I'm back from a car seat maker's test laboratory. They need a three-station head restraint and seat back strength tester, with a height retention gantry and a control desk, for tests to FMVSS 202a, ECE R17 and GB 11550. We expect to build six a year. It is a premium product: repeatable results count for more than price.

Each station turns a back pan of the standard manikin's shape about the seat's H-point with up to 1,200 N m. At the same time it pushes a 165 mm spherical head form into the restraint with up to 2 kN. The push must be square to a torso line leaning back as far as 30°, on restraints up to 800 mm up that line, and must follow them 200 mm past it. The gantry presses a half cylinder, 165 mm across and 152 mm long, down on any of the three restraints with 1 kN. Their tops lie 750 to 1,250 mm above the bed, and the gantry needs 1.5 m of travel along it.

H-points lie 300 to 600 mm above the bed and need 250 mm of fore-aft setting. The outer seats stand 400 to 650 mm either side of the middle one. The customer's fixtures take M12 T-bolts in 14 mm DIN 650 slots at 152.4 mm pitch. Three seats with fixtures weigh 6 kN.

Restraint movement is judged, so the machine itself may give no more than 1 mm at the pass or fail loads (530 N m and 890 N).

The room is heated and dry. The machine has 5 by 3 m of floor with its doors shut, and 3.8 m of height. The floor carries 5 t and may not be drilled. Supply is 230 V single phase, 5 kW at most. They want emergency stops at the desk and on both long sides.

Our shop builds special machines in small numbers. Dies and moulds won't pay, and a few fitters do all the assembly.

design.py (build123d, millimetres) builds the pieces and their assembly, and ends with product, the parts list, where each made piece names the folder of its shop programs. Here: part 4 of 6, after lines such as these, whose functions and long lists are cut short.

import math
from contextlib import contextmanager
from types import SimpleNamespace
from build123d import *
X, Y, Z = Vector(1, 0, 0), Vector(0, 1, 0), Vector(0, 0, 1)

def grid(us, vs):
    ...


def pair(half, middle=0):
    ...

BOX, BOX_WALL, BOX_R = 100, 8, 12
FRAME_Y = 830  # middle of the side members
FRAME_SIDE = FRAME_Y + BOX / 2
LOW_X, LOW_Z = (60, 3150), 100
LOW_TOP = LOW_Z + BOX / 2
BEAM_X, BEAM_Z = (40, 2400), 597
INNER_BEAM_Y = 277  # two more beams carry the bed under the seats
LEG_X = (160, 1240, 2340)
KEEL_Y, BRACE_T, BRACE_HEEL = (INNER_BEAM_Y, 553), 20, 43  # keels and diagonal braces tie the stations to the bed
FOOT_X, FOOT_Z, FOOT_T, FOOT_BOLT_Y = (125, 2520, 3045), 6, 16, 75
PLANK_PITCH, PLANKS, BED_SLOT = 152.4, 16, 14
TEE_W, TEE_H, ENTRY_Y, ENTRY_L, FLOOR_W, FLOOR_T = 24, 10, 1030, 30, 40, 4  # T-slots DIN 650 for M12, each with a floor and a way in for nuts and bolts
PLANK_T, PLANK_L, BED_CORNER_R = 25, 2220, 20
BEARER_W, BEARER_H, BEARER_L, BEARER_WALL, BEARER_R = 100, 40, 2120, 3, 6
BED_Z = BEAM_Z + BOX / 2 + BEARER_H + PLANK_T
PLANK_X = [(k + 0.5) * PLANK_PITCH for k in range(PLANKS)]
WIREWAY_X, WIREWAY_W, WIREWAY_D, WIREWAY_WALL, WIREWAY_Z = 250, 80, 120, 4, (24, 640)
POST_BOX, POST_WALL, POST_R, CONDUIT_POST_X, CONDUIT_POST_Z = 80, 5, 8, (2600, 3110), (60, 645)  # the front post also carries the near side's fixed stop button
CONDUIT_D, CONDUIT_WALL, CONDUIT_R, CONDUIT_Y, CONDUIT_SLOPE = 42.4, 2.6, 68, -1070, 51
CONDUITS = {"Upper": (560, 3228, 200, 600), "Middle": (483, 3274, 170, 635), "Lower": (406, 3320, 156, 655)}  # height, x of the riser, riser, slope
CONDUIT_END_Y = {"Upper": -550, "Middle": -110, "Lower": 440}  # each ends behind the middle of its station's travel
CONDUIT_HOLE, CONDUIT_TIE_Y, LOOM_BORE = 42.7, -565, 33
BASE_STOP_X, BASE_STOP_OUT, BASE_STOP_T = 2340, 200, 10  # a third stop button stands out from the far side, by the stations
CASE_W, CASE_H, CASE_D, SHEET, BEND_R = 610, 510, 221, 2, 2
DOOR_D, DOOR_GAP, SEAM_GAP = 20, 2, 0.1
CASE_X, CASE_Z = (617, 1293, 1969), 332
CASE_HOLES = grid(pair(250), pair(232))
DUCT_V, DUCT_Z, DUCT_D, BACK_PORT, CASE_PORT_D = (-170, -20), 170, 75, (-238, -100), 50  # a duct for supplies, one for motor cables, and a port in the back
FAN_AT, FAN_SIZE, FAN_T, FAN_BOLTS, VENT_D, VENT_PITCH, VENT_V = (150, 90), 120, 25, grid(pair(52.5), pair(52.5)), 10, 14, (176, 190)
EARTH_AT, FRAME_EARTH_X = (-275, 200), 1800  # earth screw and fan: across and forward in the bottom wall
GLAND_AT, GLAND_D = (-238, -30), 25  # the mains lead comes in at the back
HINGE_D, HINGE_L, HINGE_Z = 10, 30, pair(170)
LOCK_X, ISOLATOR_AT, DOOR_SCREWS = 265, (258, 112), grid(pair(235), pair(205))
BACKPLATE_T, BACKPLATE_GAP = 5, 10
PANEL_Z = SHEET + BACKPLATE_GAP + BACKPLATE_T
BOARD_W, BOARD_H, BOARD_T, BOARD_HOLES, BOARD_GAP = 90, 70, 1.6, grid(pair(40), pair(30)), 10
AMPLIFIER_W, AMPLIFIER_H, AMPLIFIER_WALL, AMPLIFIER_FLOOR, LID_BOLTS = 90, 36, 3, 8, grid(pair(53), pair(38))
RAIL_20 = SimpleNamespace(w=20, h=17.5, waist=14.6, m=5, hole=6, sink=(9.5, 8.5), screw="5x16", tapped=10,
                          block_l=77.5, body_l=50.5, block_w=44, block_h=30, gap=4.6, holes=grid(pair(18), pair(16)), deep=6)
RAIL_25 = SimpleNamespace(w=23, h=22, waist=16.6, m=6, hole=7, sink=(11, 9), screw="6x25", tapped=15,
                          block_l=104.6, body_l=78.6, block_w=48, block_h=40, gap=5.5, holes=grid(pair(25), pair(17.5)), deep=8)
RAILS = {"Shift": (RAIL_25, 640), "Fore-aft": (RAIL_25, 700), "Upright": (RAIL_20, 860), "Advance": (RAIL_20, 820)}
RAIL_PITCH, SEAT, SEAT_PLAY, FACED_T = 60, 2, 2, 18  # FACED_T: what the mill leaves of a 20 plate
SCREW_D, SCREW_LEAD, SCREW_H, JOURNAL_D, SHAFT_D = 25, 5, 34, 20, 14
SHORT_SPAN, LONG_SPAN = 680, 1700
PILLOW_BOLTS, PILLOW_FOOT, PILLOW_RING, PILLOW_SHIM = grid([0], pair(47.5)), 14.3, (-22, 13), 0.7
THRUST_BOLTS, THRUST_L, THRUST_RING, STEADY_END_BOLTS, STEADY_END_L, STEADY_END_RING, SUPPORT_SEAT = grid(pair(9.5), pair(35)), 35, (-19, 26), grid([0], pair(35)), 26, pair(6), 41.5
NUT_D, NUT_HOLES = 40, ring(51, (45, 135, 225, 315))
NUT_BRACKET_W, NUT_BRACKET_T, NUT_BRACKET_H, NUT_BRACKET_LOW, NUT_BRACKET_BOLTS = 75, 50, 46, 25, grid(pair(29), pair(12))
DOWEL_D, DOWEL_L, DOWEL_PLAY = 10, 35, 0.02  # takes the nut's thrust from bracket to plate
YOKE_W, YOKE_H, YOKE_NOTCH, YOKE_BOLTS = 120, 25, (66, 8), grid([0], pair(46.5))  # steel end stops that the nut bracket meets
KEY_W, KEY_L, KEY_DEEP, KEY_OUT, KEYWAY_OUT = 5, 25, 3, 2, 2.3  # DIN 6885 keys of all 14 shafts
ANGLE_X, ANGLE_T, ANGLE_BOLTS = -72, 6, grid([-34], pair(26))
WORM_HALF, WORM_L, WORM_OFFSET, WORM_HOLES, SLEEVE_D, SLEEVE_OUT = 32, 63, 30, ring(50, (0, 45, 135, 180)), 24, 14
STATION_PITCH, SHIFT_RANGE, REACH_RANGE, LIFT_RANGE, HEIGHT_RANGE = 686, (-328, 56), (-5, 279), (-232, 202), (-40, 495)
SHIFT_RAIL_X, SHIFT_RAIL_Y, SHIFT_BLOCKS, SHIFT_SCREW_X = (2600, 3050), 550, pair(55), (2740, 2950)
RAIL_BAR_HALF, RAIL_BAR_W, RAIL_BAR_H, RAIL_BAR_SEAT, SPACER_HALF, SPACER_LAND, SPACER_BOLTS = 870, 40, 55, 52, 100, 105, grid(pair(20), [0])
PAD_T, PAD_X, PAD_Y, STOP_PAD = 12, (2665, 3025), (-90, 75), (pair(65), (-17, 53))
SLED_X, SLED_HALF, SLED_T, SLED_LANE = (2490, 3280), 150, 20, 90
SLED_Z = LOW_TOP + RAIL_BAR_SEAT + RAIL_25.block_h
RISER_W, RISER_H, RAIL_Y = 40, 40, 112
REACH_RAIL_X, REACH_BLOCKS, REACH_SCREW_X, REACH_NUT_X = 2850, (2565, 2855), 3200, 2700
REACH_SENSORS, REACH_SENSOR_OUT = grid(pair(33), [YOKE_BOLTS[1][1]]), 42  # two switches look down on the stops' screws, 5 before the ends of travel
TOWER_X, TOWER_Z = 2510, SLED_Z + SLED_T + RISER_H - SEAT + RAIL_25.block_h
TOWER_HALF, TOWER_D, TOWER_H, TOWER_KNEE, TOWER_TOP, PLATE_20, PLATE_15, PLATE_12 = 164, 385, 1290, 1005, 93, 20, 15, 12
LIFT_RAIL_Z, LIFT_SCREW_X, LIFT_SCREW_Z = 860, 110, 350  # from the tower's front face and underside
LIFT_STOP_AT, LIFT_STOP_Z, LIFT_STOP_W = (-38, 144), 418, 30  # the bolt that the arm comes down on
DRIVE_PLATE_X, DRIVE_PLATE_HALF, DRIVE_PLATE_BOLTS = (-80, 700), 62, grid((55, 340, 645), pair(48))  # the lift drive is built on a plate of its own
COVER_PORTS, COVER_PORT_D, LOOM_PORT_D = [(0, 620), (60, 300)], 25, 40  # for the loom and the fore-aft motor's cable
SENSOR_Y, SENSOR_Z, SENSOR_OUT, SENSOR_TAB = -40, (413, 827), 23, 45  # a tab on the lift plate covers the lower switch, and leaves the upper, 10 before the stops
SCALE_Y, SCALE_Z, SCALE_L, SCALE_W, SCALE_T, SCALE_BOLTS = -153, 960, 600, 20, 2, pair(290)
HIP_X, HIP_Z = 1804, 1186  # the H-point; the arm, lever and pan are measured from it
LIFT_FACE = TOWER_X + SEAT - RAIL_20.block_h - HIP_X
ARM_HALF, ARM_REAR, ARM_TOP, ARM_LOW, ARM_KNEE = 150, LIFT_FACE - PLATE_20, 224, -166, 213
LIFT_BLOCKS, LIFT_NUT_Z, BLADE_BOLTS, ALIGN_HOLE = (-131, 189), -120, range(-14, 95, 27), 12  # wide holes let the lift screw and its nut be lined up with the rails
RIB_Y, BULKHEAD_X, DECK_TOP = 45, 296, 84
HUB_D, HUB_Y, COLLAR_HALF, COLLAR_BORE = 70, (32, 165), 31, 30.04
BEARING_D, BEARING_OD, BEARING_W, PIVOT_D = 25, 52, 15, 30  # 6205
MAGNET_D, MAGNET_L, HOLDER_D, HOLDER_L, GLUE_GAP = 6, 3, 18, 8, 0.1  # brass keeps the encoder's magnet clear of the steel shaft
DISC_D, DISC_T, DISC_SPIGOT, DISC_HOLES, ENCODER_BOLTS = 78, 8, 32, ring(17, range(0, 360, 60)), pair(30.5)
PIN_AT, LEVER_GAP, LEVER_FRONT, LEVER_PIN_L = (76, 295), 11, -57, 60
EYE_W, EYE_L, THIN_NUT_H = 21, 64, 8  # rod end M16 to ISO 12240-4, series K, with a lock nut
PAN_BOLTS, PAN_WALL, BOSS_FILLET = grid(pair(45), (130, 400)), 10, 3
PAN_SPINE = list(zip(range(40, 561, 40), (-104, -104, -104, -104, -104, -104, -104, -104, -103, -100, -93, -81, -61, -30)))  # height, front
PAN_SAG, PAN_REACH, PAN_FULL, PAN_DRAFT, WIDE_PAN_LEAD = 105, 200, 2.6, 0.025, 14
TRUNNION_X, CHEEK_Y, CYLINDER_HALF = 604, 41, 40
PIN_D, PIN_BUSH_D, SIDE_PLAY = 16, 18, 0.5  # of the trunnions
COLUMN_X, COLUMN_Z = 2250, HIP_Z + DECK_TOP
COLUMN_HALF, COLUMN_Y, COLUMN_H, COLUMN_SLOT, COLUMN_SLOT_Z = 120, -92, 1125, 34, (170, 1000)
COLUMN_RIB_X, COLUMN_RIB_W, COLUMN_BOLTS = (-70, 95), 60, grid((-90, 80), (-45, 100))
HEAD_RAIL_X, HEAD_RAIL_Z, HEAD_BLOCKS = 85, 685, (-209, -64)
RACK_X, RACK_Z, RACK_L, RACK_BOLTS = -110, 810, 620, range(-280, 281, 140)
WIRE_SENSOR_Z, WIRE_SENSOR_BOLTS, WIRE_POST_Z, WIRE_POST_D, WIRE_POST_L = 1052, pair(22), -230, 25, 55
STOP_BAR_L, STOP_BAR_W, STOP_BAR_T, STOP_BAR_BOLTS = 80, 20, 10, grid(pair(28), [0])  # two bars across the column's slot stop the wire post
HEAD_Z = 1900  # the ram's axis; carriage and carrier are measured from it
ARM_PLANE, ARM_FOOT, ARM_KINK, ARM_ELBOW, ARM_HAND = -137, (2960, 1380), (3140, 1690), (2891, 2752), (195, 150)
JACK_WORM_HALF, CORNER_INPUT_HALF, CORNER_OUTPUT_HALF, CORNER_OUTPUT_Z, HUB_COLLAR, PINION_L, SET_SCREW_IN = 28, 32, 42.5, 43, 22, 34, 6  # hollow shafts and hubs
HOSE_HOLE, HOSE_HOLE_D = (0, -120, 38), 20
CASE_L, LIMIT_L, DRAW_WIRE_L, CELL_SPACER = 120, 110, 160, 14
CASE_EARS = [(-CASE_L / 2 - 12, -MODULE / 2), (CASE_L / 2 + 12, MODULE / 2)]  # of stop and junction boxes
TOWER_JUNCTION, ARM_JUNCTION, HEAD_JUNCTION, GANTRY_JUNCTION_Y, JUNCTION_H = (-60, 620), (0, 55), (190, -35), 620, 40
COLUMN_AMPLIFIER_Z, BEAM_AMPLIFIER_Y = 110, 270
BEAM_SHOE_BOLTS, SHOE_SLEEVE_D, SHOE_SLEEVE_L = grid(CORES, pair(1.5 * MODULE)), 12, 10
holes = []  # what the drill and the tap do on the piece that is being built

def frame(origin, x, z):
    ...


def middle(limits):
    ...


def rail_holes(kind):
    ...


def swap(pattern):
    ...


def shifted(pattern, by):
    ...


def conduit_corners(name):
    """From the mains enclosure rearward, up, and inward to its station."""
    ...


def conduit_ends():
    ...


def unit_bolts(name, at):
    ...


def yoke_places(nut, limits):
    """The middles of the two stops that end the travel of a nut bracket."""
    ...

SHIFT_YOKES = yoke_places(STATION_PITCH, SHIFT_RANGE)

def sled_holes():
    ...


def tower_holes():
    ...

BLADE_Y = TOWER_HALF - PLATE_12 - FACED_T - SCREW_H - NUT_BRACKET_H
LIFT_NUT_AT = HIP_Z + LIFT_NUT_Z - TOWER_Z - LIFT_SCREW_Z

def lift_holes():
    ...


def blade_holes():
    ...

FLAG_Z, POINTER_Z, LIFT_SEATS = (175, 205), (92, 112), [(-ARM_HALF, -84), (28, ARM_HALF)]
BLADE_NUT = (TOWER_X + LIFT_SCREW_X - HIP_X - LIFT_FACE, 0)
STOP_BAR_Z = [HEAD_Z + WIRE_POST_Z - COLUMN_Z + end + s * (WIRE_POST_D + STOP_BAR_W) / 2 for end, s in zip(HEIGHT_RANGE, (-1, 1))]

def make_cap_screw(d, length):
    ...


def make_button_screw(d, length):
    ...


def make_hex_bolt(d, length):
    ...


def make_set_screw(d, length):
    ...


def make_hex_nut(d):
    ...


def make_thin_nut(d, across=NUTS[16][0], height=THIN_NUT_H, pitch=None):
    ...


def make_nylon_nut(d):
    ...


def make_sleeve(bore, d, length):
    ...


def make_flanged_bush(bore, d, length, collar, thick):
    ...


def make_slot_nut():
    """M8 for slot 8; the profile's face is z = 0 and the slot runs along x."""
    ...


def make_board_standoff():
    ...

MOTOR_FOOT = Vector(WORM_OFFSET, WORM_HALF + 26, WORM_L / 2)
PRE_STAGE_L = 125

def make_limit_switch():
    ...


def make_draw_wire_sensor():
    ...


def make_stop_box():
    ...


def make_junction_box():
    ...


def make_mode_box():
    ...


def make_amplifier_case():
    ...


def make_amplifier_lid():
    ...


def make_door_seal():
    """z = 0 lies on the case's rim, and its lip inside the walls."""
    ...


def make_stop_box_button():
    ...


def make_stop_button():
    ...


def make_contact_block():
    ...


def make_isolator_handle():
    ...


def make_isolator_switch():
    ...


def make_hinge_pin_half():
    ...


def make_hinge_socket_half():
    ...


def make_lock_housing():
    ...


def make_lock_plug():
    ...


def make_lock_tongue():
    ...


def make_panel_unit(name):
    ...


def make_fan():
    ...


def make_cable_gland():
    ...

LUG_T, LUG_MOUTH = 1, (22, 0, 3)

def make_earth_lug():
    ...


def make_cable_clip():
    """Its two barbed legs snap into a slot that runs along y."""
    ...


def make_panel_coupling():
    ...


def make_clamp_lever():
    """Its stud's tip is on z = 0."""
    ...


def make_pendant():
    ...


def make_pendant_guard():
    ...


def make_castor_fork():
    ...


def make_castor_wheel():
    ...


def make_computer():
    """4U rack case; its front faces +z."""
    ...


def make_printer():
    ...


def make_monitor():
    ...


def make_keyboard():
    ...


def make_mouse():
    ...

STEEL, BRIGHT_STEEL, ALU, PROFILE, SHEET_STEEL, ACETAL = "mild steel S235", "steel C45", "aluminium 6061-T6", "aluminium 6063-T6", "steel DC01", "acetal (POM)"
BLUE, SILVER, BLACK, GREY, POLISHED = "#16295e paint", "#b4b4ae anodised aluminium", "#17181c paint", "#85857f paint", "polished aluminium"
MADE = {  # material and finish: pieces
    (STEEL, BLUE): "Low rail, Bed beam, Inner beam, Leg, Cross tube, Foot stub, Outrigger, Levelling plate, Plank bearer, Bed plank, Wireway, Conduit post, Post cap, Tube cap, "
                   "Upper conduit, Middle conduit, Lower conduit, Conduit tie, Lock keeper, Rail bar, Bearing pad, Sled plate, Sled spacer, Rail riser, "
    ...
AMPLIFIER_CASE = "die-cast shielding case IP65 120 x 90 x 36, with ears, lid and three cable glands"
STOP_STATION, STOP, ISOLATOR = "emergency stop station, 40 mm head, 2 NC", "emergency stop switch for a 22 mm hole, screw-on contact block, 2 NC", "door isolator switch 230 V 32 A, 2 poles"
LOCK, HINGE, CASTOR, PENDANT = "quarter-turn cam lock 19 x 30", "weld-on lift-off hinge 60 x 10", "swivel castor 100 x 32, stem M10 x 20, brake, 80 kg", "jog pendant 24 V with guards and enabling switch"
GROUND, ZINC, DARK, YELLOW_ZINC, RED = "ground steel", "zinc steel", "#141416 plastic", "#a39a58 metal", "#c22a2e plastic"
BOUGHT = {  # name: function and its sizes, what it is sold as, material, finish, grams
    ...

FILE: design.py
    "Limit switch": ((make_limit_switch,), "inductive limit switch 24 V, range 8 mm", "zinc", DARK, 260),
    "Draw-wire sensor": ((make_draw_wire_sensor,), "draw-wire sensor 1000 mm, 10 V", "aluminium", DARK, 600),
    "Junction box": ((make_junction_box,), "junction box IP65 with 12 keyed plug sockets", "aluminium", "#26272a paint", 420),
    "Bus box": ((make_junction_box,), "EtherCAT input box IP67 24 V, 8 switch inputs, 4 analogue inputs of 16 bit, keyed plug sockets", "aluminium", "#26272a paint", 420),
    "Amplifier case": ((make_amplifier_case,), AMPLIFIER_CASE, "aluminium", GREY, 390),
    "Amplifier lid": ((make_amplifier_lid,), AMPLIFIER_CASE, "aluminium", GREY, 85),
    "Mode box": ((make_mode_box,), "control station 24 V with key switch for set-up or test, 2 NO + 2 NC, and reset push button, 1 NO", "PC", DARK, 230),
    "Stop box": ((make_stop_box,), STOP_STATION, "PC", DARK, 260),
    "Stop box button": ((make_stop_box_button,), STOP_STATION, "PA6", RED, 14),
    "Stop button": ((make_stop_button,), STOP, "PA6", RED, 28),
    "Stop contact block": ((make_contact_block,), STOP, "PA6", "grey plastic", 32),
    "Isolator handle": ((make_isolator_handle,), ISOLATOR, "PA6", RED, 70),
    "Isolator switch": ((make_isolator_switch,), ISOLATOR, "PA6", "grey plastic", 150),
    "Hinge pin half": ((make_hinge_pin_half,), HINGE, STEEL, BLUE, 32),
    "Hinge socket half": ((make_hinge_socket_half,), HINGE, STEEL, BLUE, 22),
    "Lock housing": ((make_lock_housing,), LOCK, "zinc", "chrome", 35),
    "Lock plug": ((make_lock_plug,), LOCK, "zinc", "chrome", 30),
    "Lock nut": ((make_hex_nut, 19), "panel nut M19 x 1", "steel", ZINC, 7),
    "Lock tongue": ((make_lock_tongue,), "cam lock tongue 34, with lead-in ramps", "steel", ZINC, 12),
    "Backplate spacer": ((make_sleeve, 8.4, 16, BACKPLATE_GAP), "spacer sleeve 8.4 x 16 x 10", "aluminium", "aluminium", 4),
    "Board standoff": ((make_board_standoff,), "hexagon standoff M3 x 10, male and female", "brass", "nickel", 2),
    "Twin drive": ((make_panel_unit, "Twin drive"), "twin-axis servo drive 230 V, 2 x 750 W, safe torque off, brake outputs", "aluminium", "#3a3d42 plastic", 1700),
    "Motion controller": ((make_panel_unit, "Motion controller"), "EtherCAT motion controller 24 V, 24 axes, 8 bus ports", "aluminium", "grey plastic", 900),
    "Power supply": ((make_panel_unit, "Power supply"), "power supply 230 V to 24 V 20 A", "aluminium", "aluminium", 1300),
    "Mains filter": ((make_panel_unit, "Mains filter"), "mains filter 230 V 32 A", "steel", ZINC, 900),
    "Circuit breaker": ((make_panel_unit, "Circuit breaker"), "circuit breaker and fuse 230 V 25 A, 2 poles", "PA6", "white plastic", 260),
    "Control breaker": ((make_panel_unit, "Control breaker"), "residual-current circuit breaker 230 V 10 A, 30 mA, 2 poles", "PA6", "white plastic", 200),
    "Leakage breaker": ((make_panel_unit, "Leakage breaker"), "residual-current circuit breaker type B for drives, 230 V 40 A, 2 poles", "PA6", "white plastic", 350),
    "Drive breaker": ((make_panel_unit, "Drive breaker"), "circuit breaker 230 V 16 A, 2 poles", "PA6", "white plastic", 200),
    "Fuse block": ((make_panel_unit, "Fuse block"), "electronic fuse block 24 V, 12 ways, each set from 0.5 to 6 A", "PA6", "grey plastic", 250),
    "Supply terminal": ((make_panel_unit, "Supply terminal"), "mains terminal block 32 A for live, neutral and protective earth", "PA6", "grey plastic", 120),
    "Door seal": ((make_door_seal,), "self-adhesive EPDM foam door seal, made up as a frame 610 x 510", "foam", "black rubber", 40),
    "Fan": ((make_fan,), "fan 24 V 3 W, 120 x 120 x 25, with guard", "PA6", DARK, 170),
    "Cable gland": ((make_cable_gland,), "cable gland M25 x 1.5 with strain relief, for 9 to 16", "PA6", "grey plastic", 20),
    "Gland nut": ((make_hex_nut, GLAND_D), "gland lock nut M25 x 1.5", "PA6", "grey plastic", 4),
    "Earth lug": ((make_earth_lug,), "serrated ring terminal M6 for earth wire of 6 mm2", "copper", "nickel", 2),
    "Outlet box": ((make_junction_box,), "outlet box 230 V 10 A, three earthed sockets", "aluminium", "#26272a paint", 420),
    "Duct grommet": ((make_flanged_bush, DUCT_D - 6, DUCT_D + 0.06, CASE_X[1] - CASE_X[0] - CASE_W + 8, DUCT_D + 9, 3), "push-in sleeve grommet for a 75 mm hole, 74 long", "rubber", "black rubber", 65),
    "Port grommet": ((make_flanged_bush, CASE_PORT_D - 5, CASE_PORT_D + 0.06, PANEL_Z + 2, CASE_PORT_D + 8, 2), "push-in grommet for a 50 mm hole, 19 long", "rubber", "black rubber", 12),
    "Cover grommet": ((make_flanged_bush, 19, COVER_PORT_D + 0.06, 5, COVER_PORT_D + 6, 2), "push-in grommet for a 25 mm hole", "rubber", "black rubber", 2),
    "Loom grommet": ((make_flanged_bush, LOOM_BORE, LOOM_PORT_D + 0.06, 5, LOOM_PORT_D + 6, 2), "push-in grommet for a 40 mm hole", "rubber", "black rubber", 4),
    "Contactor": ((make_panel_unit, "Contactor"), "contactor 32 A, coil 24 V", "PA6", "grey plastic", 520),
    "Safety relay": ((make_panel_unit, "Safety relay"), "two-channel safety relay 24 V with enabling and mode inputs, monitored manual reset", "PA6", "yellow plastic", 300),
    "Terminal block": ((make_panel_unit, "Terminal block"), "terminal block for the stop and mode circuits, 24 ways, with earth bar 32 A", "PA6", "grey plastic", 350),
    "Shoe sleeve": ((make_flanged_bush, 8.2, SHOE_SLEEVE_D, SHOE_SLEEVE_L, 16, 2), "flanged spacer sleeve 8.2 x 12 x 12", "steel", ZINC, 7),
    "Conduit bush": ((make_flanged_bush, LOOM_BORE, CONDUIT_D - 2 * CONDUIT_WALL + 0.06, 12, CONDUIT_D, 3), "push-in grommet for 1 1/4 inch conduit", "rubber", "black rubber", 6),
    "Hose grommet": ((make_flanged_bush, 14, HOSE_HOLE_D + 0.06, ANGLE_T, 26, 2), "push-in grommet for a 20 mm hole", "rubber", "black rubber", 2),
    "Cell spacer": ((make_sleeve, 16.5, 50, CELL_SPACER), "spacer sleeve 16.5 x 50 x 14", "aluminium", SILVER, 66),
    "Clamp lever": ((make_clamp_lever,), "clamping lever 63, M8 x 25", "zinc", BLACK, 75),
    "Cable clip": ((make_cable_clip,), "push-in cable clip for slot 8, cable 6", "PA6", "grey plastic", 2),
    "Panel coupling": ((make_panel_coupling,), "conduit coupling M50 x 1.5, with blanking cap", "aluminium", "#85857f metal", 150),
    "Coupling nut": ((make_hex_nut, CASE_PORT_D), "conduit lock nut M50 x 1.5", "steel", ZINC, 50),
    "Pendant": ((make_pendant,), PENDANT, "ABS", DARK, 900),
    "Pendant guard": ((make_pendant_guard,), PENDANT, "aluminium", "#d9b420 paint", 130),
    "Castor fork": ((make_castor_fork,), CASTOR, "steel", ZINC, 300),
    "Castor wheel": ((make_castor_wheel,), CASTOR, "polyurethane", "#4a3c3e plastic", 230),
    "Computer": ((make_computer,), "19 inch rack computer 4U, 230 V 300 W, with acquisition module", "steel", BLACK, 12000),
    "Printer": ((make_printer,), "colour inkjet printer 230 V 15 W", "ABS", "#2c2d31 plastic", 4500),
    "Monitor": ((make_monitor,), "17 inch monitor 230 V 20 W", "ABS", "#1d1e22 plastic", 3200),
    "Keyboard": ((make_keyboard,), "USB keyboard", "ABS", "#222326 plastic", 550),
    "Mouse": ((make_mouse,), "USB mouse", "ABS", DARK, 90),
    "Slot nut": ((make_slot_nut,), "T-slot nut for profile, slot 8, M8", "mild steel", ZINC, 12),
}
FASTENERS = {"Cap screw": (make_cap_screw, "ISO4762"), "Button screw": (make_button_screw, "ISO7380"), "Hex bolt": (make_hex_bolt, "ISO4017"),
             "Set screw": (make_set_screw, "ISO4026"), "Nut": (make_hex_nut, "ISO4032"), "Thin nut": (make_thin_nut, "ISO4035"), "Nylon nut": (make_nylon_nut, "ISO7040")}


def folder_of(name):
    return name.lower().replace(" ", "_")


def build(name):
    """A piece's shape and its entry in the product."""
    holes.clear()
    for (material, finish), names in MADE.items():
        if name in names.split(", "):
            return globals()["make_" + folder_of(name)](), {"folder": folder_of(name), "material": material, "finish": finish}
    if name not in BOUGHT:
        kind, _, size = name.rpartition(" M")
        make, standard = FASTENERS[kind]
        return make(*map(int, size.split("x"))), {"bought": f"{standard} M{size}", "finish": ZINC}
    (make, *sizes), sold_as, material, finish, grams = BOUGHT[name]
    shape, entry = make(*sizes), {"bought": sold_as}
    if material:
        entry.update(material=material, finish=finish, grams=grams)
    threads = [{"male": h["kind"] == "stud", "d": h["d"], "pitch": h["pitch"], "from": h["at"], "to": tuple(Vector(h["at"]) + Vector(h["way"]) * h["depth"])}
               for h in holes if h["kind"] in ("tap", "stud")]
    return shape, {**entry, "threads": threads} if threads else entry


# ---------------------------------------------------------------- assembly: each copy's place, body, joins and step

places, bodies, joins, order = {}, {"frame": []}, [], []
joints, stops, loops, couples, drives, tools = [], [], [], [], [], []
steps, nut_steps, nut_brackets, cases, planks = [order], {}, {}, [], []


def flat(x, y, z):
    return Pos(x, y, z)


def side(x, y, z):
    """A plate that stands in an xz plane, its thickness toward -y."""
    return frame((x, y, z), X, -Y)


def end(x, y, z):
    """A plate that stands in a yz plane, its thickness toward +x."""
    return frame((x, y, z), Y, X)


def facing(at, way):
    return Location(Plane(origin=at, z_dir=way))


def out_of(place, local=Z):
    return (place * Pos(local)).position - place.position


def copy(piece, body, place):
    places.setdefault(piece, []).append(place)
    bodies.setdefault(body, []).append(name := f"{piece}-{len(places[piece])}")
    return name


def step(names, way, travel):
    how = {"path": [tuple(move) for move in way]} if isinstance(way, list) else {"from": tuple(round(v, 6) for v in way), "travel": travel}
    steps[-1].append({"put": names, **how})


def put(piece, body, place, way=Z, travel=300, **joined):
    name = copy(piece, body, place)
    step([name], way, travel)
    joins.extend([name, other, kind] for kind, others in joined.items() for other in others)
    return name


def put_unit(parts, way=Z, travel=300):
    names = [copy(*part) for part in parts]
    step(names, way, travel)
    return names


@contextmanager
def group(name, way=Z, travel=300):
    """What is put inside is built aside, then goes on as one."""
    steps.append([])
    yield
    inner = steps.pop()
    order.append({"group": name, "steps": inner})
    step(["@" + name], way, travel)


def screws(size, body, place, pattern, z=0, under=False, kind="Cap screw", via=()):
    """Screws through a pattern of holes on a placed piece, their heads on its face at z; under: from the other side; via: the way to a hemmed-in place."""
    seats = [place * Pos(u, v, z) * Rot(180 if under else 0, 0, 0) for u, v in pattern]
    way, travel = out_of(seats[0]), int(size.split("x")[1]) + 5
    return put_unit([(f"{kind} M{size}", body, seat) for seat in seats], [way * travel, *via] if via else way, travel)

def set_screw(body, place, at, way, d=6, length=8, via=()):
    """Its tip bears on the point at, in a placed piece."""
    seat = place * facing(Vector(at) + way * length, way)
    return put(f"Set screw M{d}x{length}", body, seat, [out_of(seat) * (length + 5), *via] if via else out_of(seat), length + 5)


def profile(piece, body, place, way=Z, travel=300, open_end=Z):
    """A T-slot profile; its slot nuts slide in from its open end straight after."""
    name = put(piece, body, place, way, travel)
    nut_steps[name] = {"put": [], "from": tuple(round(v, 6) for v in out_of(place, open_end)), "travel": 2400}
    steps[-1].append(nut_steps[name])
    return name


def slot_screws(body, spots, way, t, kind="Cap screw"):
    """Screws through t of material into slot nuts; spots: (profile, point on its face)."""
    seats = []
    for name, at in spots:
        seat = frame(at, Vector(nut_steps[name]["from"]), way)
        nut_steps[name]["put"].append(copy("Slot nut", body, seat))
        seats.append(seat * Pos(0, 0, t))
    length = t + 10
    return put_unit([(f"{kind} M8x{length}", body, seat) for seat in seats], way, length + 5)


def joint(name, kind, parent, child, at, axis, limits=None, **more):
    joints.append({"name": name, "type": kind, "on": parent, "moves": child, "at": tuple(at), "axis": tuple(round(v, 6) for v in axis), **({"range": limits} if limits else {}), **more})


def drive(name, by, rated, peak, speed, brake=True):
    drives.append({"joint": name, "by": by, "rated": rated, "peak": peak, "speed": speed, "brake": brake})


def guides(name, parent, child, seats, kind, blocks, limits, via=()):
    """A pair of rails with two carriages each, and the slide that they make; blocks: the carriages' places along a rail."""
    size, length = RAILS[kind]
    for seat in seats:
        lay_rail(kind, parent, seat, via)
        for u in blocks:
            put(f"{kind} guide carriage", child, seat * Pos(u, 0, 0), out_of(seat, X), length / 2 - u + size.block_l)
    joint(name, "slide", parent, child, seat.position, out_of(seat, X), limits)


def lay_rail(kind, body, seat, via=()):
    size, _ = RAILS[kind]
    put(f"{kind} guide rail", body, seat, out_of(seat), 60)
    screws(size.screw, body, seat, grid(rail_holes(kind), [0]), size.h - size.sink[1], via=via)


def key_place(hub, collar):
    """Where the key lies in a placed hub that ends at z = collar."""
    return hub * frame((SHAFT_D / 2 - KEY_DEEP, 0, collar - 1 - KEY_L / 2), Z, X)


def lock_hub(rotor, hub, collar, via=()):
    set_screw(rotor, hub, (SHAFT_D / 2 + KEY_OUT, 0, collar - SET_SCREW_IN), X, length=6)
    set_screw(rotor, hub, (0, SHAFT_D / 2, collar - SET_SCREW_IN), Y, via=via)


def fit_amplifier(body, place, way, travel):
    """A bridge amplifier, closed in its case on the bench."""
    floor, rim = place * Pos(0, 0, AMPLIFIER_FLOOR), place * Pos(0, 0, AMPLIFIER_H - AMPLIFIER_WALL)
    with group(f"{body} amplifier", way, travel):
        put("Amplifier case", body, place)
        put_unit([("Board standoff", body, floor * Pos(*spot)) for spot in BOARD_HOLES], out_of(place), 40)
        put("Amplifier board", body, floor * Pos(0, 0, BOARD_GAP), out_of(place), 40)
        screws("3x6", body, floor, BOARD_HOLES, BOARD_GAP + BOARD_T)
        put("Amplifier lid", body, rim, out_of(place), 20)
        screws("4x10", body, rim, LID_BOLTS, AMPLIFIER_WALL, kind="Button screw")


KEY_UP, SLEEVE_L = Rot(0, 0, 90), WORM_L + SLEEVE_OUT


def gearmotor(parts, parent, rotor, place, way):
    """A worm gearmotor on its mounting face: box, motor and hollow output."""
    box, *rest, output = parts
    lifted = place * Pos(MOTOR_FOOT + Y * PRE_STAGE_L) * Rot(0, -90, 0) * Pos(-MOTOR_FOOT) if len(rest) > 1 else place
    names = put_unit([(box, parent, place), *((name, parent, place) for name in rest[:-1]), (rest[-1], parent, lifted), (output, rotor, place * KEY_UP)], way, 100)
    return [names[0], names[-1]]


SERVO_PARTS = ("Servo worm box", "Servo motor", "Servo box output")


def screw_drive(name, parent, child, seat, length, nut_at, axis, limits, motor, rating, way, via=()):
    """Ball screw, nut, bearings and gearmotor, built aside and bolted over two end stops to the face that seat lies on."""
    kind, rotor, along = "Short" if length == SHORT_SPAN else "Long", f"{name} screw", out_of(seat, X)
    centre, bracket = seat * Pos(0, 0, SCREW_H), seat * end(nut_at - NUT_BRACKET_T / 2, 0, SCREW_H)
    near, far, face = seat, seat * Pos(length, 0, 0) * Rot(0, 0, 180), seat * frame((ANGLE_X, 0, SCREW_H), -Y, -X)
    yokes = []
    for offset in yoke_places(0, limits):
        at = seat * Pos(nut_at + offset * along.dot(axis), 0, 0)
        yokes.append(put("Stop yoke", parent, at * end(-PLATE_20 / 2, 0, 0), out_of(seat), 40))
        screws("10x35", parent, at, YOKE_BOLTS, YOKE_H)
    if kind == "Long":
        put_unit([("Pillow block shim", parent, block) for block in (near, far)], way, 20)
    with group(f"{name} drive", way, 500):
        screw, nut = put_unit([(f"{kind} ball screw", rotor, centre), (f"{kind} screw nut", child, bracket * Pos(0, 0, NUT_BRACKET_T))])
        nut_brackets[name] = put("Nut bracket", child, bracket, -along, nut_at + 200)
        screws("6x20", child, bracket, NUT_HOLES, NUT_BRACKET_T + 10)
        if axis.Z:  # a lift
            put("Safety nut", child, bracket, -along, nut_at + 200)
            screws("6x20", child, bracket, NUT_HOLES, -10, under=True)
        if kind == "Long":
            for block in (near, far):
                put_unit([("Pillow block housing", parent, block * Pos(0, 0, PILLOW_SHIM)), ("Pillow block inner ring", rotor, block * Pos(0, 0, SCREW_H))], out_of(block, -X), 200)
                set_screw(rotor, block, (PILLOW_RING[0] + 5, 0, SCREW_H + JOURNAL_D / 2), Z, length=6)
        else:
            put_unit([("Thrust block housing", parent, near), ("Thrust block inner ring", rotor, centre)], -along, 200)
            put("Screw lock nut", rotor, centre * frame((THRUST_RING[0], 0, 0), Y, -X), -along, 150)
            _, inner = put_unit([("End block housing", parent, far), ("End block inner ring", rotor, far * Pos(0, 0, SCREW_H))], along, 50)
            joins.append([inner, screw, "press"])
        put("Shaft key", rotor, key_place(face * KEY_UP, SLEEVE_L), out_of(seat), 20)
        with group(f"{name} gearmotor", -along, 150):
            put("Gearbox bracket", parent, seat * Pos(ANGLE_X, 0, 0))
            by = gearmotor(motor, parent, rotor, face, -along)
            screws("6x16", parent, face, WORM_HOLES, -ANGLE_T, under=True)
        lock_hub(rotor, face * KEY_UP, SLEEVE_L)
    for block, bolts, hemmed in ((near, THRUST_BOLTS, via), (far, STEADY_END_BOLTS, ())):
        if kind == "Long":
            screws("10x25", parent, block, PILLOW_BOLTS, PILLOW_SHIM + PILLOW_FOOT)
        else:
            screws("8x50", parent, block, bolts, SUPPORT_SEAT, via=hemmed)
    screws("8x16", parent, seat, ANGLE_BOLTS, ANGLE_T, via=via)
    joint(rotor, "hinge", parent, rotor, centre.position, axis)
    stops.extend({"joint": name, "at": at, "between": [nut_brackets[name], yoke]} for at, yoke in zip(limits, yokes))
    couples.append({"follows": rotor, "drive": name, "ratio": -360 / SCREW_LEAD, "between": [screw, nut], "unit": True})
    drive(name, by, *rating)


def fasten_nut(name, body, place, bolts, kind="Cap screw"):
    """Four screws and a dowel through the plate, from its face at place, into a drive's nut bracket."""
    put("Dowel", body, place * Pos(0, 0, -DOWEL_L), out_of(place), DOWEL_L + 5, press=[nut_brackets[name]])
    screws("8x35", body, place, bolts, kind=kind)


def weld_frame():
    """The frame, the slotted bed and the conduits are one weldment."""
    rails, beams, legs, bearers = [], [], [], []
    with group("frame weldment"):
        rails.append(put("Low rail", "frame", flat(LOW_X[0], -FRAME_Y, LOW_Z)))
        cross = [put("Cross tube", "frame", frame((x, BOX / 2 - FRAME_Y, LOW_Z), Y, Z), weld=rails) for x in (*LEG_X, *SHIFT_RAIL_X)]
        rails.append(put("Low rail", "frame", frame((LOW_X[0], FRAME_Y, LOW_Z), X, -Z), Y, weld=cross))
        links = {}
        for y in (s * v for s in (-1, 1) for v in KEEL_Y):
            put("Front keel link", "frame", flat(LEG_X[2] + BOX / 2, y, LOW_Z), weld=cross[2:4])
            links[y] = put("Rear keel link", "frame", flat(SHIFT_RAIL_X[0] + BOX / 2, y, LOW_Z), weld=cross[3:])
        keels = [put("Keel", "frame", flat(LEG_X[1] + BOX / 2, y, LOW_Z), weld=cross[1:3]) for y in pair(INNER_BEAM_Y)]
        inner_legs = [put("Inner leg", "frame", frame((LEG_X[2], y, LOW_TOP), Z, X), weld=cross[2:3]) for y in pair(INNER_BEAM_Y)]
        for s, rail in zip((-1, 1), rails):
            legs.append([put("Leg", "frame", frame((x, s * FRAME_Y, LOW_TOP), Z, s * Y), weld=[rail]) for x in LEG_X])
            for x in FOOT_X:
                stub = put("Foot stub", "frame", frame((x, s * FRAME_Y, FOOT_Z + FOOT_T), Z, s * Y), -Z, weld=[rail])
                put("Levelling plate", "frame", frame((x, s * FRAME_Y, FOOT_Z), s * X, Z), -Z, weld=[stub])
        upper = [put("Cross tube", "frame", frame((x, BOX / 2 - FRAME_Y, BEAM_Z - BOX), Y, Z), weld=[row[k] for row in legs] + inner_legs * (k == 2)) for k, x in enumerate(LEG_X)]
        inner = [put("Inner beam", "frame", flat(BEAM_X[0], y, BEAM_Z), weld=upper) for y in pair(INNER_BEAM_Y)]
        for s, row in zip((-1, 1), legs):
            beams.append(put("Bed beam", "frame", frame((BEAM_X[0], s * FRAME_Y, BEAM_Z), X, -s * Z), weld=row))
        for ys, lows, highs, rears in ((pair(INNER_BEAM_Y), keels, inner, inner_legs), (pair(FRAME_Y), rails, beams, [row[2] for row in legs])):
            for y, *members in zip(ys, lows, highs, rears):
                put("Frame brace", "frame", side(LEG_X[1] + BOX / 2, y + BRACE_T / 2, LOW_TOP), math.copysign(1, y) * Y, 100, weld=members)
        put("Wireway", "frame", frame((WIREWAY_X, -FRAME_SIDE - WIREWAY_D / 2, WIREWAY_Z[0]), Z, X), -Y, weld=[rails[0], beams[0]])
        for x in PLANK_X:
            bearers.append(put("Plank bearer", "frame", frame((x, 0, BED_Z - PLANK_T - BEARER_H / 2), Y, Z), weld=beams + inner))
            planks.append(put("Bed plank" if planks else "Front plank", "frame", frame((x, 0, BED_Z - PLANK_T), Y, Z), weld=bearers[-1:]))
        for x, *sides in zip(PLANK_X, planks, planks[1:]):
            put("Slot floor", "frame", frame((x + PLANK_PITCH / 2, 0, BED_Z - PLANK_T - FLOOR_T), Y, Z), Y, PLANK_L + 10, weld=sides)
        for x, tube in zip(SHIFT_RAIL_X, cross[3:]):
            put("Rail bar", "frame", frame((x, 0, LOW_TOP), Y, Z), weld=[tube])
        for s, rail, x in zip((-1, 1), rails, SHIFT_SCREW_X):
            put("Bearing pad", "frame", frame((middle(PAD_X), s * LONG_SPAN / 2, LOW_TOP), s * X, Z), weld=[rail])
            put("Stop pad", "frame", frame((x, s * SHIFT_YOKES[0], LOW_TOP), -s * X, Z), weld=[links[s * INNER_BEAM_Y]])
        arm = put("Stop outrigger", "frame", frame((BASE_STOP_X, FRAME_SIDE, BEAM_Z), Y, Z), Y, weld=beams[1:])
        put("Stop box plate", "frame", box := frame((BASE_STOP_X, FRAME_SIDE + BASE_STOP_OUT, BEAM_Z), X, Y), Y, weld=[arm])
        posts = []
        for x in CONDUIT_POST_X:
            outrigger = put("Outrigger", "frame", frame((x, -FRAME_SIDE, LOW_Z), -Y, Z), -Y, weld=rails[:1])
            posts.append(put("Conduit post", "frame", frame((x, CONDUIT_Y, CONDUIT_POST_Z[0]), Z, X), -Y, weld=[outrigger]))
            put("Post cap", "frame", flat(x, CONDUIT_Y, CONDUIT_POST_Z[1]), weld=posts[-1:])
        put("Stop box plate", "frame", near_box := frame((CONDUIT_POST_X[0], CONDUIT_Y - POST_BOX / 2, BEAM_Z), X, -Y), -Y, weld=posts[:1])
        tubes = [put(f"{name} conduit", "frame", flat(CASE_X[2] + CASE_W / 2 + 0.5, CONDUIT_Y, z), X, 1100, weld=posts) for name, (z, *_) in CONDUITS.items()]
        put("Conduit tie", "frame", side(conduit_ends()[0][0], CONDUIT_TIE_Y, conduit_ends()[0][1]), Y, 1100, weld=tubes)
        for ends, half, z, members in ((LOW_X, FRAME_Y, LOW_Z, rails), (BEAM_X, FRAME_Y, BEAM_Z, beams), (BEAM_X, INNER_BEAM_Y, BEAM_Z, inner)):
            for y, member in zip(pair(half), members):
                for x, way in zip(ends, (-X, X)):
                    put("Tube cap", "frame", frame((x, y, z), Y, way), way, 20, weld=[member])
    for (z, x, *_), name, tube in zip(CONDUITS.values(), CONDUITS, tubes):
        put("Conduit bush", "frame", facing((x, CONDUIT_END_Y[name], z + conduit_corners(name)[-1][2]), Y), Y, 20, press=[tube])
    for s in (-1, 1):
        plugs = put_unit([("Tube plug", "frame", frame((x, s * BEARER_L / 2, BED_Z - PLANK_T - BEARER_H / 2), X, s * Y)) for x in PLANK_X], s * Y, 80)
        joins.extend([plug, bearer, "press"] for plug, bearer in zip(plugs, bearers))
        put_unit([("Nut M16", "frame", flat(x, s * (FRAME_Y + FOOT_BOLT_Y), FOOT_Z + FOOT_T)) for x in FOOT_X], s * Y, 60)
        screws("16x70", "frame", flat(0, s * (FRAME_Y + FOOT_BOLT_Y), 70), grid(FOOT_X, [0]), kind="Hex bolt")
    put("Earth lug", "frame", earth := flat(FRAME_EARTH_X, -FRAME_Y, LOW_TOP) * Rot(0, 0, 90), Z, 20)
    screws("6x10", "frame", earth, [(0, 0)], LUG_T)
    for mount in (box, near_box):
        seat = mount * Pos(0, 0, BASE_STOP_T)
        put_unit([("Stop box", "frame", seat), ("Stop box button", "frame", seat)], out_of(seat))
        screws("8x16", "frame", seat, CASE_EARS, 6)


def fit_enclosure(k, case_kind, kind, units):
    x, name = CASE_X[k], f"door {k + 1}"
    back, front_y = side(x, -FRAME_SIDE, CASE_Z), -FRAME_SIDE - CASE_D - DOOR_GAP - DOOR_D
    hinge_at = Vector(x - CASE_W / 2 - HINGE_D / 2 - 2, -FRAME_SIDE - CASE_D - DOOR_GAP / 2, CASE_Z)
    with group(f"enclosure {k + 1}", -Y):
        case = put(f"{case_kind} enclosure", "frame", back)
        keeper = put("Lock keeper", "frame", side(x + CASE_W / 2 - SHEET - 18, front_y + 29.5, CASE_Z), -Y, weld=[case])
        for z in HINGE_Z:
            put("Hinge pin half", "frame", Pos(hinge_at + Z * z), -X, weld=[case])
    bottom = frame((x, -FRAME_SIDE, CASE_Z - CASE_H / 2), X, -Z)  # from below: y runs forward
    earth = bottom * Pos(*EARTH_AT, -SHEET) * Rot(180, 0, 0)
    screws("6x10", "frame", bottom, [EARTH_AT], kind="Button screw")
    put("Earth lug", "frame", earth * Rot(0, 0, 90), Z, 20)
    put("Nut M6", "frame", earth * Pos(0, 0, LUG_T), Z, 20)
    if k:
        for v in DUCT_V:
            put("Duct grommet", "frame", back * facing((SHEET - CASE_W / 2, v, DUCT_Z), X), [X * 90, -Y * 200], press=[cases[-1], case])
    if kind == "Mains":
        put("Cable gland", "frame", back * Pos(*GLAND_AT) * Rot(180, 0, 0), Y, 15)
        put("Gland nut", "frame", back * Pos(*GLAND_AT, SHEET), -Y, 300)
        for z, *_ in CONDUITS.values():
            put("Conduit bush", "frame", facing((x + CASE_W / 2 - SHEET, CONDUIT_Y, z), -X), [-X * 20, -Y * 100], press=[case])
    cases.append(case)
    put_unit([("Backplate spacer", "frame", back * Pos(u, v, SHEET)) for u, v in CASE_HOLES], -Y)
    panel = back * Pos(0, 0, PANEL_Z)
    sheet = put(f"{kind} backplate", "frame", panel * Pos(0, 0, -BACKPLATE_T), -Y)
    screws("8x25", "frame", panel, CASE_HOLES)
    if k:
        put("Port grommet", "frame", panel * Pos(*BACK_PORT), -Y, press=[case])
    if kind == "Mains":
        put("Cover grommet", "frame", panel * Pos(*GLAND_AT), -Y, press=[sheet])
    else:
        put("Fan", "frame", fan := bottom * Pos(*FAN_AT, -SHEET) * Rot(180, 0, 0), [Z * 2, -Y * 300])
        screws("4x35", "frame", bottom, shifted(FAN_BOLTS, FAN_AT), kind="Button screw")
        put_unit([("Nut M4", "frame", fan * Pos(u, v, FAN_T)) for u, v in FAN_BOLTS], [Z * 15, -Y * 300])
    for unit, *at in units:
        put(unit, "frame", panel * Pos(*at), -Y)
        screws("5x8", "frame", panel, unit_bolts(unit, at), 3)
    put("Door seal", "frame", back * Pos(0, 0, CASE_D), -Y, 30, glue=[case])
    face, lock = side(x, front_y, CASE_Z), f"lock {k + 1}"
    barrel_at = face * Pos(LOCK_X, 0, 0)
    with group(name, [Z * 40, -Y * 300]):
        leaf = put(f"{kind} door", name, frame((x, front_y, CASE_Z), X, Y))
        for z in HINGE_Z:
            put("Hinge socket half", name, Pos(hinge_at + Z * z), -X, weld=[leaf])
        screws("5x10", name, face, DOOR_SCREWS, kind="Button screw")
        inside = [face * Pos(u, v, -SHEET) * Rot(180, 0, 0) for u, v in DOOR_SCREWS]
        put("Earth lug", name, inside[0] * Rot(0, 0, -90), Y, 30)
        put_unit([("Nut M5", name, seat * Pos(0, 0, LUG_T * (seat is inside[0]))) for seat in inside], Y, 30)
        housing, plug = put_unit([("Lock housing", name, barrel_at), ("Lock plug", lock, barrel_at)], -Y, 50)
        put("Lock nut", name, barrel_at * Pos(0, 0, -SHEET) * Rot(180, 0, 0), Y, 50)
        tongue = put("Lock tongue", lock, barrel_at * Pos(0, 0, -31.7), Y, 30)
        screws("5x10", lock, barrel_at, [(0, 0)], -31.7, under=True)
        if kind == "Mains":
            put("Isolator handle", name, face * Pos(*ISOLATOR_AT), -Y, 30)
            put("Isolator switch", name, face * Pos(*ISOLATOR_AT, -SHEET), Y, 50)
    joint(name, "hinge", "frame", name, hinge_at, -Z, [0, 140], after={lock: 90}, holds_by=[tongue, keeper])
    joint(lock, "hinge", name, lock, barrel_at.position, -Y, [0, 90], holds_by=[plug, housing])


def fit_sled(name, y, k):
    """Side shift, for the outer stations, and the sled with the fore-aft rails and drive."""
    sled, top = f"{name} sled" if y else "frame", LOW_TOP + RAIL_BAR_SEAT
    if y:
        s = math.copysign(1, y)
        guides(f"{name} shift", "frame", sled, [frame((x, s * SHIFT_RAIL_Y, top), s * Y, Z) for x in SHIFT_RAIL_X], "Shift", [abs(y) - SHIFT_RAIL_Y + u for u in SHIFT_BLOCKS], SHIFT_RANGE)
    else:
        for x in SHIFT_RAIL_X:
            put("Sled spacer", "frame", seat := frame((x, 0, top), Y, Z))
            screws("10x45", "frame", seat, SPACER_BOLTS, RAIL_25.block_h - 11)
    seat, lane = flat(SLED_X[0], y, SLED_Z), SLED_Z + FACED_T
    with group(f"{name} sled weldment"):
        deck = put("Sled plate", sled, seat)
        for v in pair(RAIL_Y, y):
            put("Rail riser", sled, flat(REACH_RAIL_X, v, SLED_Z + SLED_T), weld=[deck])
    screws("6x25", sled, seat, sled_holes(), FACED_T)
    if y:
        fasten_nut(f"{name} shift", sled, flat(SHIFT_SCREW_X[k], y, lane), NUT_BRACKET_BOLTS, "Button screw")
    tower = f"{name} tower"
    guides(f"{name} fore-aft", sled, tower, [flat(REACH_RAIL_X, v, TOWER_Z - RAIL_25.block_h) for v in pair(RAIL_Y, y)], "Fore-aft", [x - REACH_RAIL_X for x in REACH_BLOCKS], REACH_RANGE)
    screw_drive(f"{name} fore-aft", sled, tower, frame((REACH_SCREW_X, y, lane), -X, Z), SHORT_SPAN, REACH_SCREW_X - REACH_NUT_X, X, REACH_RANGE,
                ("Fore-aft worm box", "Fore-aft pre-stage", "Fore-aft motor", "Fore-aft box output"), (7000, 12000, 7.8), [Z * 40, X * 900], [Z * 100, -X * 300, Z * 1500])


def fit_tower(name, y):
    tower, arm, foot = f"{name} tower", f"{name} arm", flat(TOWER_X, y, TOWER_Z)
    with group(f"{name} tower weldment", Z, 600):
        base = put("Tower base", tower, foot)
        front = put("Tower front", tower, foot * end(0, 0, 0), weld=[base])
        near = put("Tower side", tower, foot * side(0, PLATE_12 - TOWER_HALF, 0), -Y, weld=[base, front])
        put("Tower drive side", tower, foot * side(0, TOWER_HALF, 0), Y, weld=[base, front])
        put("Cable arm lug", tower, side(ARM_FOOT[0], y + ARM_PLANE, ARM_FOOT[1]), X, weld=[near])
        put("Lift stop lug", tower, foot * Pos(0, LIFT_STOP_AT[1], LIFT_STOP_Z), -X, weld=[front])
    screws("6x25", tower, foot, tower_holes(), FACED_T)
    fasten_nut(f"{name} fore-aft", tower, flat(REACH_NUT_X, y, TOWER_Z + FACED_T), swap(NUT_BRACKET_BOLTS))
    spots = shifted(REACH_SENSORS, (REACH_NUT_X - TOWER_X, 0))
    put_unit([("Proximity switch", tower, foot * facing((*spot, -REACH_SENSOR_OUT), -Z)) for spot in spots], Z, 70)
    put_unit([("Sensor nut", tower, foot * Pos(*spot, FACED_T)) for spot in spots], Z, 20)
    put_unit([("Proximity switch", tower, foot * facing((-SENSOR_OUT, SENSOR_Y, z), -X)) for z in SENSOR_Z], -X, 70)
    put_unit([("Sensor nut", tower, foot * facing((PLATE_20, SENSOR_Y, z), X)) for z in SENSOR_Z], X, 400)
    put("Bus box", tower, box := foot * frame((PLATE_20, *TOWER_JUNCTION), Z, X), X, 400)
    screws("8x16", tower, box, CASE_EARS, 6, via=[X * 100, Z * 900])
    with group(f"{name} stop bolt", -Z, 40):
        put("Hex bolt M12x50", tower, facing((TOWER_X + LIFT_STOP_AT[0], y + LIFT_STOP_AT[1], HIP_Z + ARM_LOW + LIFT_RANGE[0] - 50), -Z))
        put("Nut M12", tower, foot * facing((*LIFT_STOP_AT, LIFT_STOP_Z), -Z), Z, 50)
    put("Lift scale", tower, scale := foot * frame((0, SCALE_Y, SCALE_Z), -Y, -X), -X, 30)
    screws("4x10", tower, scale, grid([0], SCALE_BOLTS), SCALE_T, kind="Button screw")
    guides(f"{name} lift", tower, arm, [foot * frame((SEAT, v, LIFT_RAIL_Z), Z, -X) for v in pair(RAIL_Y)], "Upright", [HIP_Z + z - TOWER_Z - LIFT_RAIL_Z for z in LIFT_BLOCKS], LIFT_RANGE)
    wall = foot * frame((LIFT_SCREW_X, TOWER_HALF - PLATE_12, LIFT_SCREW_Z), Z, -Y)
    with group(f"{name} lift unit", [-Y * 2, X * 500]):
        put("Lift drive plate", tower, wall)
        screw_drive(f"{name} lift", tower, arm, wall * Pos(0, 0, FACED_T), SHORT_SPAN, LIFT_NUT_AT, Z, LIFT_RANGE, SERVO_PARTS, (6000, 12000, 8.3), -Y)
        put("Nut blade", arm, blade := side(HIP_X + LIFT_FACE, y + BLADE_Y, HIP_Z + LIFT_NUT_Z), -Y, 50)
        fasten_nut(f"{name} lift", arm, blade * Pos(*BLADE_NUT, PLATE_20), NUT_BRACKET_BOLTS)
    screws("10x25", tower, wall, DRIVE_PLATE_BOLTS, -PLATE_12, under=True)


def fit_arm(name, y):
    """The lift arm, and the back pan on its H-point pivot."""
    arm, pan, hip = f"{name} arm", f"{name} pan", flat(HIP_X, y, HIP_Z)
    lift = hip * end(ARM_REAR, 0, 0)
    ends = [hip * frame((0, s * HUB_Y[1], 0), X, s * Y) for s in ((1, -1) if y > 0 else (-1, 1))]  # the disc's end, the encoder's end
    with group(f"{name} arm weldment", -X, 400):
        back = put("Lift plate", arm, lift)
        deck = put("Arm deck", arm, flat(COLUMN_X, y, COLUMN_Z - PLATE_20), -X, weld=[back])
        bulkhead = put("Arm bulkhead", arm, hip * end(BULKHEAD_X, 0, 0), -X, weld=[deck])
        cheeks = {s: [put("Nose rib", arm, hip * side(0, s * (RIB_Y + PLATE_12 / 2) + PLATE_12 / 2, 0), -X, weld=[bulkhead])] for s in (-1, 1)}
        for s in (-1, 1):
            cheeks[s].append(put("Arm plate", arm, hip * side(0, s * (ARM_HALF - PLATE_12 / 2) + PLATE_12 / 2, 0), s * Y, weld=[back, deck, bulkhead]))
        for seat in ends:
            put("Pivot hub", arm, seat, Vector(-1, 0, -0.7).normalized(), weld=cheeks[round(out_of(seat).Y)])
    for z in LIFT_BLOCKS:
        screws("5x25", arm, lift, [spot for spot in lift_holes() if abs(spot[1] - z) < RAIL_20.block_l], under=True, via=[Z * 500] if z > 0 else [-X * 400])
    screws("10x40", arm, lift, blade_holes(), under=True, via=[-X * 200, -Z * 60, -X * 600])
    edge = hip * side(ARM_REAR + PLATE_20 / 2, -ARM_HALF, 0)
    for piece, heights in (("Lift flag", FLAG_Z), ("Lift pointer", POINTER_Z)):
        put(piece, arm, edge, -Y, 20)
        screws("5x12", arm, edge, grid([0], heights), 3, kind="Button screw")
    mount = hip * end(LEVER_FRONT - PLATE_12, 0, 0)
    with group(f"{name} back pan", -X, 300):
        collar = put("Pivot collar", pan, hip * side(0, 0, 0))
        levers = [put("Lever plate", pan, hip * side(0, v, 0), Vector(-0.17, 0, 1).normalized(), weld=[collar]) for v in (-LEVER_GAP, LEVER_GAP + PLATE_15)]
        put("Pan plate", pan, mount, -X, weld=levers)
        shell = put("Wide back pan" if y else "Narrow back pan", pan, hip, -X)
        screws("8x25", pan, mount, PAN_BOLTS, PLATE_12)
    shaft = put("Pivot shaft", pan, ends[0] * Pos(0, 0, -HUB_Y[1]), out_of(ends[0]), 340)
    for seat in ends:
        inner, _ = put_unit([(f"Pivot bearing {ring_} ring", body, seat * Pos(0, 0, -BEARING_W)) for ring_, body in (("inner", pan), ("outer", arm))], out_of(seat), 25)
        joins.append([inner, shaft, "press"])
    set_screw(pan, hip, (0, 0, -PIVOT_D / 2), -Z, 8, 20)
    put("Pivot disc", pan, ends[0], out_of(ends[0]), 20)
    screws("4x16", pan, ends[0], DISC_HOLES, DISC_T)
    holder = put("Magnet holder", pan, ends[1] * Pos(0, 0, -HOLDER_L), out_of(ends[1]), 15, glue=[shaft])
    put("Encoder magnet", pan, ends[1] * Pos(0, 0, -MAGNET_L), out_of(ends[1]), 10, glue=[holder])
    put("Angle encoder", arm, ends[1], out_of(ends[1]), 20)
    screws("4x12", arm, ends[1], grid(ENCODER_BOLTS, [0]), 4, via=[out_of(ends[1]) * 20, -X * 400])
    joint(f"{name} back", "hinge", arm, pan, hip.position, -Y, [-5, 70])
    tools.append({"on": shell, "at": (HIP_X + PAN_SPINE[6][1] - WIDE_PAN_LEAD * bool(y), y, HIP_Z + PIN_AT[1]), "payload_kg": 0})


def fit_column(name, y):
    """The head column, and the back cylinder between its cheeks."""
    arm, pan, cylinder, rod, foot = f"{name} arm", f"{name} pan", f"{name} back cylinder", f"{name} back rod", flat(COLUMN_X, y, COLUMN_Z)
    web, trunnion, pin = foot * side(0, COLUMN_Y, 0), flat(HIP_X + TRUNNION_X, y, HIP_Z + PIN_AT[1]), flat(HIP_X + PIN_AT[0], y, HIP_Z + PIN_AT[1])
    with group(f"{name} column weldment"):
        base = put("Column foot", arm, foot)
        upright = put("Column plate", arm, web, weld=[base])
        for x in COLUMN_RIB_X:
            put("Column rib", arm, foot * end(x, COLUMN_Y - PLATE_20, 0), -Y, weld=[upright])
        cheeks = {v: put("Trunnion cheek", arm, trunnion * side(0, v, 0), weld=[base]) for v in (-CHEEK_Y, CHEEK_Y + PLATE_15)}
    for v, cheek in cheeks.items():
        put("Trunnion bush", arm, trunnion * side(0, v, 0), math.copysign(1, v) * Y, 20, press=[cheek])
    screws("12x40", arm, foot, COLUMN_BOLTS, PLATE_20)
    fit_amplifier(arm, case := foot * frame((0, COLUMN_Y, COLUMN_AMPLIFIER_Z), -X, Y), Y, 60)
    screws("8x16", arm, case, CASE_EARS, 6)
    put("Bus box", arm, box := foot * Pos(*ARM_JUNCTION, PLATE_20), Z, 1200)
    screws("8x20", arm, box, CASE_EARS, 6)
    with group(f"{name} back actuator", Z, 1000):
        by = put_unit([("Back cylinder", cylinder, trunnion), ("Back rod", rod, trunnion)])
        put("Back load cell", rod, pin * frame((EYE_L + THIN_NUT_H, 0, 0), -Z, -X), -X, 30)
        put("Thin nut M16", rod, pin * end(EYE_L, 0, 0), -X, 30)
        put("Rod eye", rod, pin, -X, 30)
    for s in (-1, 1):
        put("Pivot screw", cylinder, trunnion * facing(Y * s * (CHEEK_Y + PLATE_15 + SIDE_PLAY), s * Y), s * Y, 35)
    put("Lever pin", pan, pin * side(0, -LEVER_GAP - PLATE_15, 0), -Y, 80)
    put("Pin spacer", pan, pin * facing(Y * (LEVER_GAP + PLATE_15), Y), Y, 30)
    put("Nylon nut M12", pan, pin * facing(Y * (LEVER_PIN_L - LEVER_GAP - PLATE_15), Y), Y, 20)
    joint(cylinder, "hinge", arm, cylinder, trunnion.position, -Y, [-2, 10])
    joint(rod, "slide", cylinder, rod, trunnion.position, -X, [-40, 360])
    loops.append({"between": [rod, pan], "at": tuple(pin.position), "axis": tuple(Y)})
    drive(f"{name} back", by, 1200, 1770, 10)
    rack = web * Pos(RACK_X, RACK_Z, PLATE_20)
    rack_name = put("Height rack", arm, rack, -Y, 40)
    screws("5x20", arm, rack, grid([0], RACK_BOLTS), 12)
    put("Height sensor", arm, sensor := web * Pos(0, WIRE_SENSOR_Z, PLATE_20), -Y, 80)
    screws("4x12", arm, sensor, grid(WIRE_SENSOR_BOLTS, [0]), 6, via=[-Y * 20, Z * 200])
    bars = []
    for z in STOP_BAR_Z:
        bars.append(put("Stop bar", arm, web * Pos(0, z, -STOP_BAR_T), Y, 20))
        screws("8x30", arm, web * Pos(0, z, PLATE_20), STOP_BAR_BOLTS, via=[-Y * 120, Z * 1000])
    guides(f"{name} height", arm, f"{name} carriage", [foot * frame((x, COLUMN_Y - SEAT, HEAD_RAIL_Z), Z, Y) for x in pair(HEAD_RAIL_X)], "Upright",
           [HEAD_Z + z - COLUMN_Z - HEAD_RAIL_Z for z in HEAD_BLOCKS], HEIGHT_RANGE, [Y * 40, Z * 1000])
    return rack_name, bars
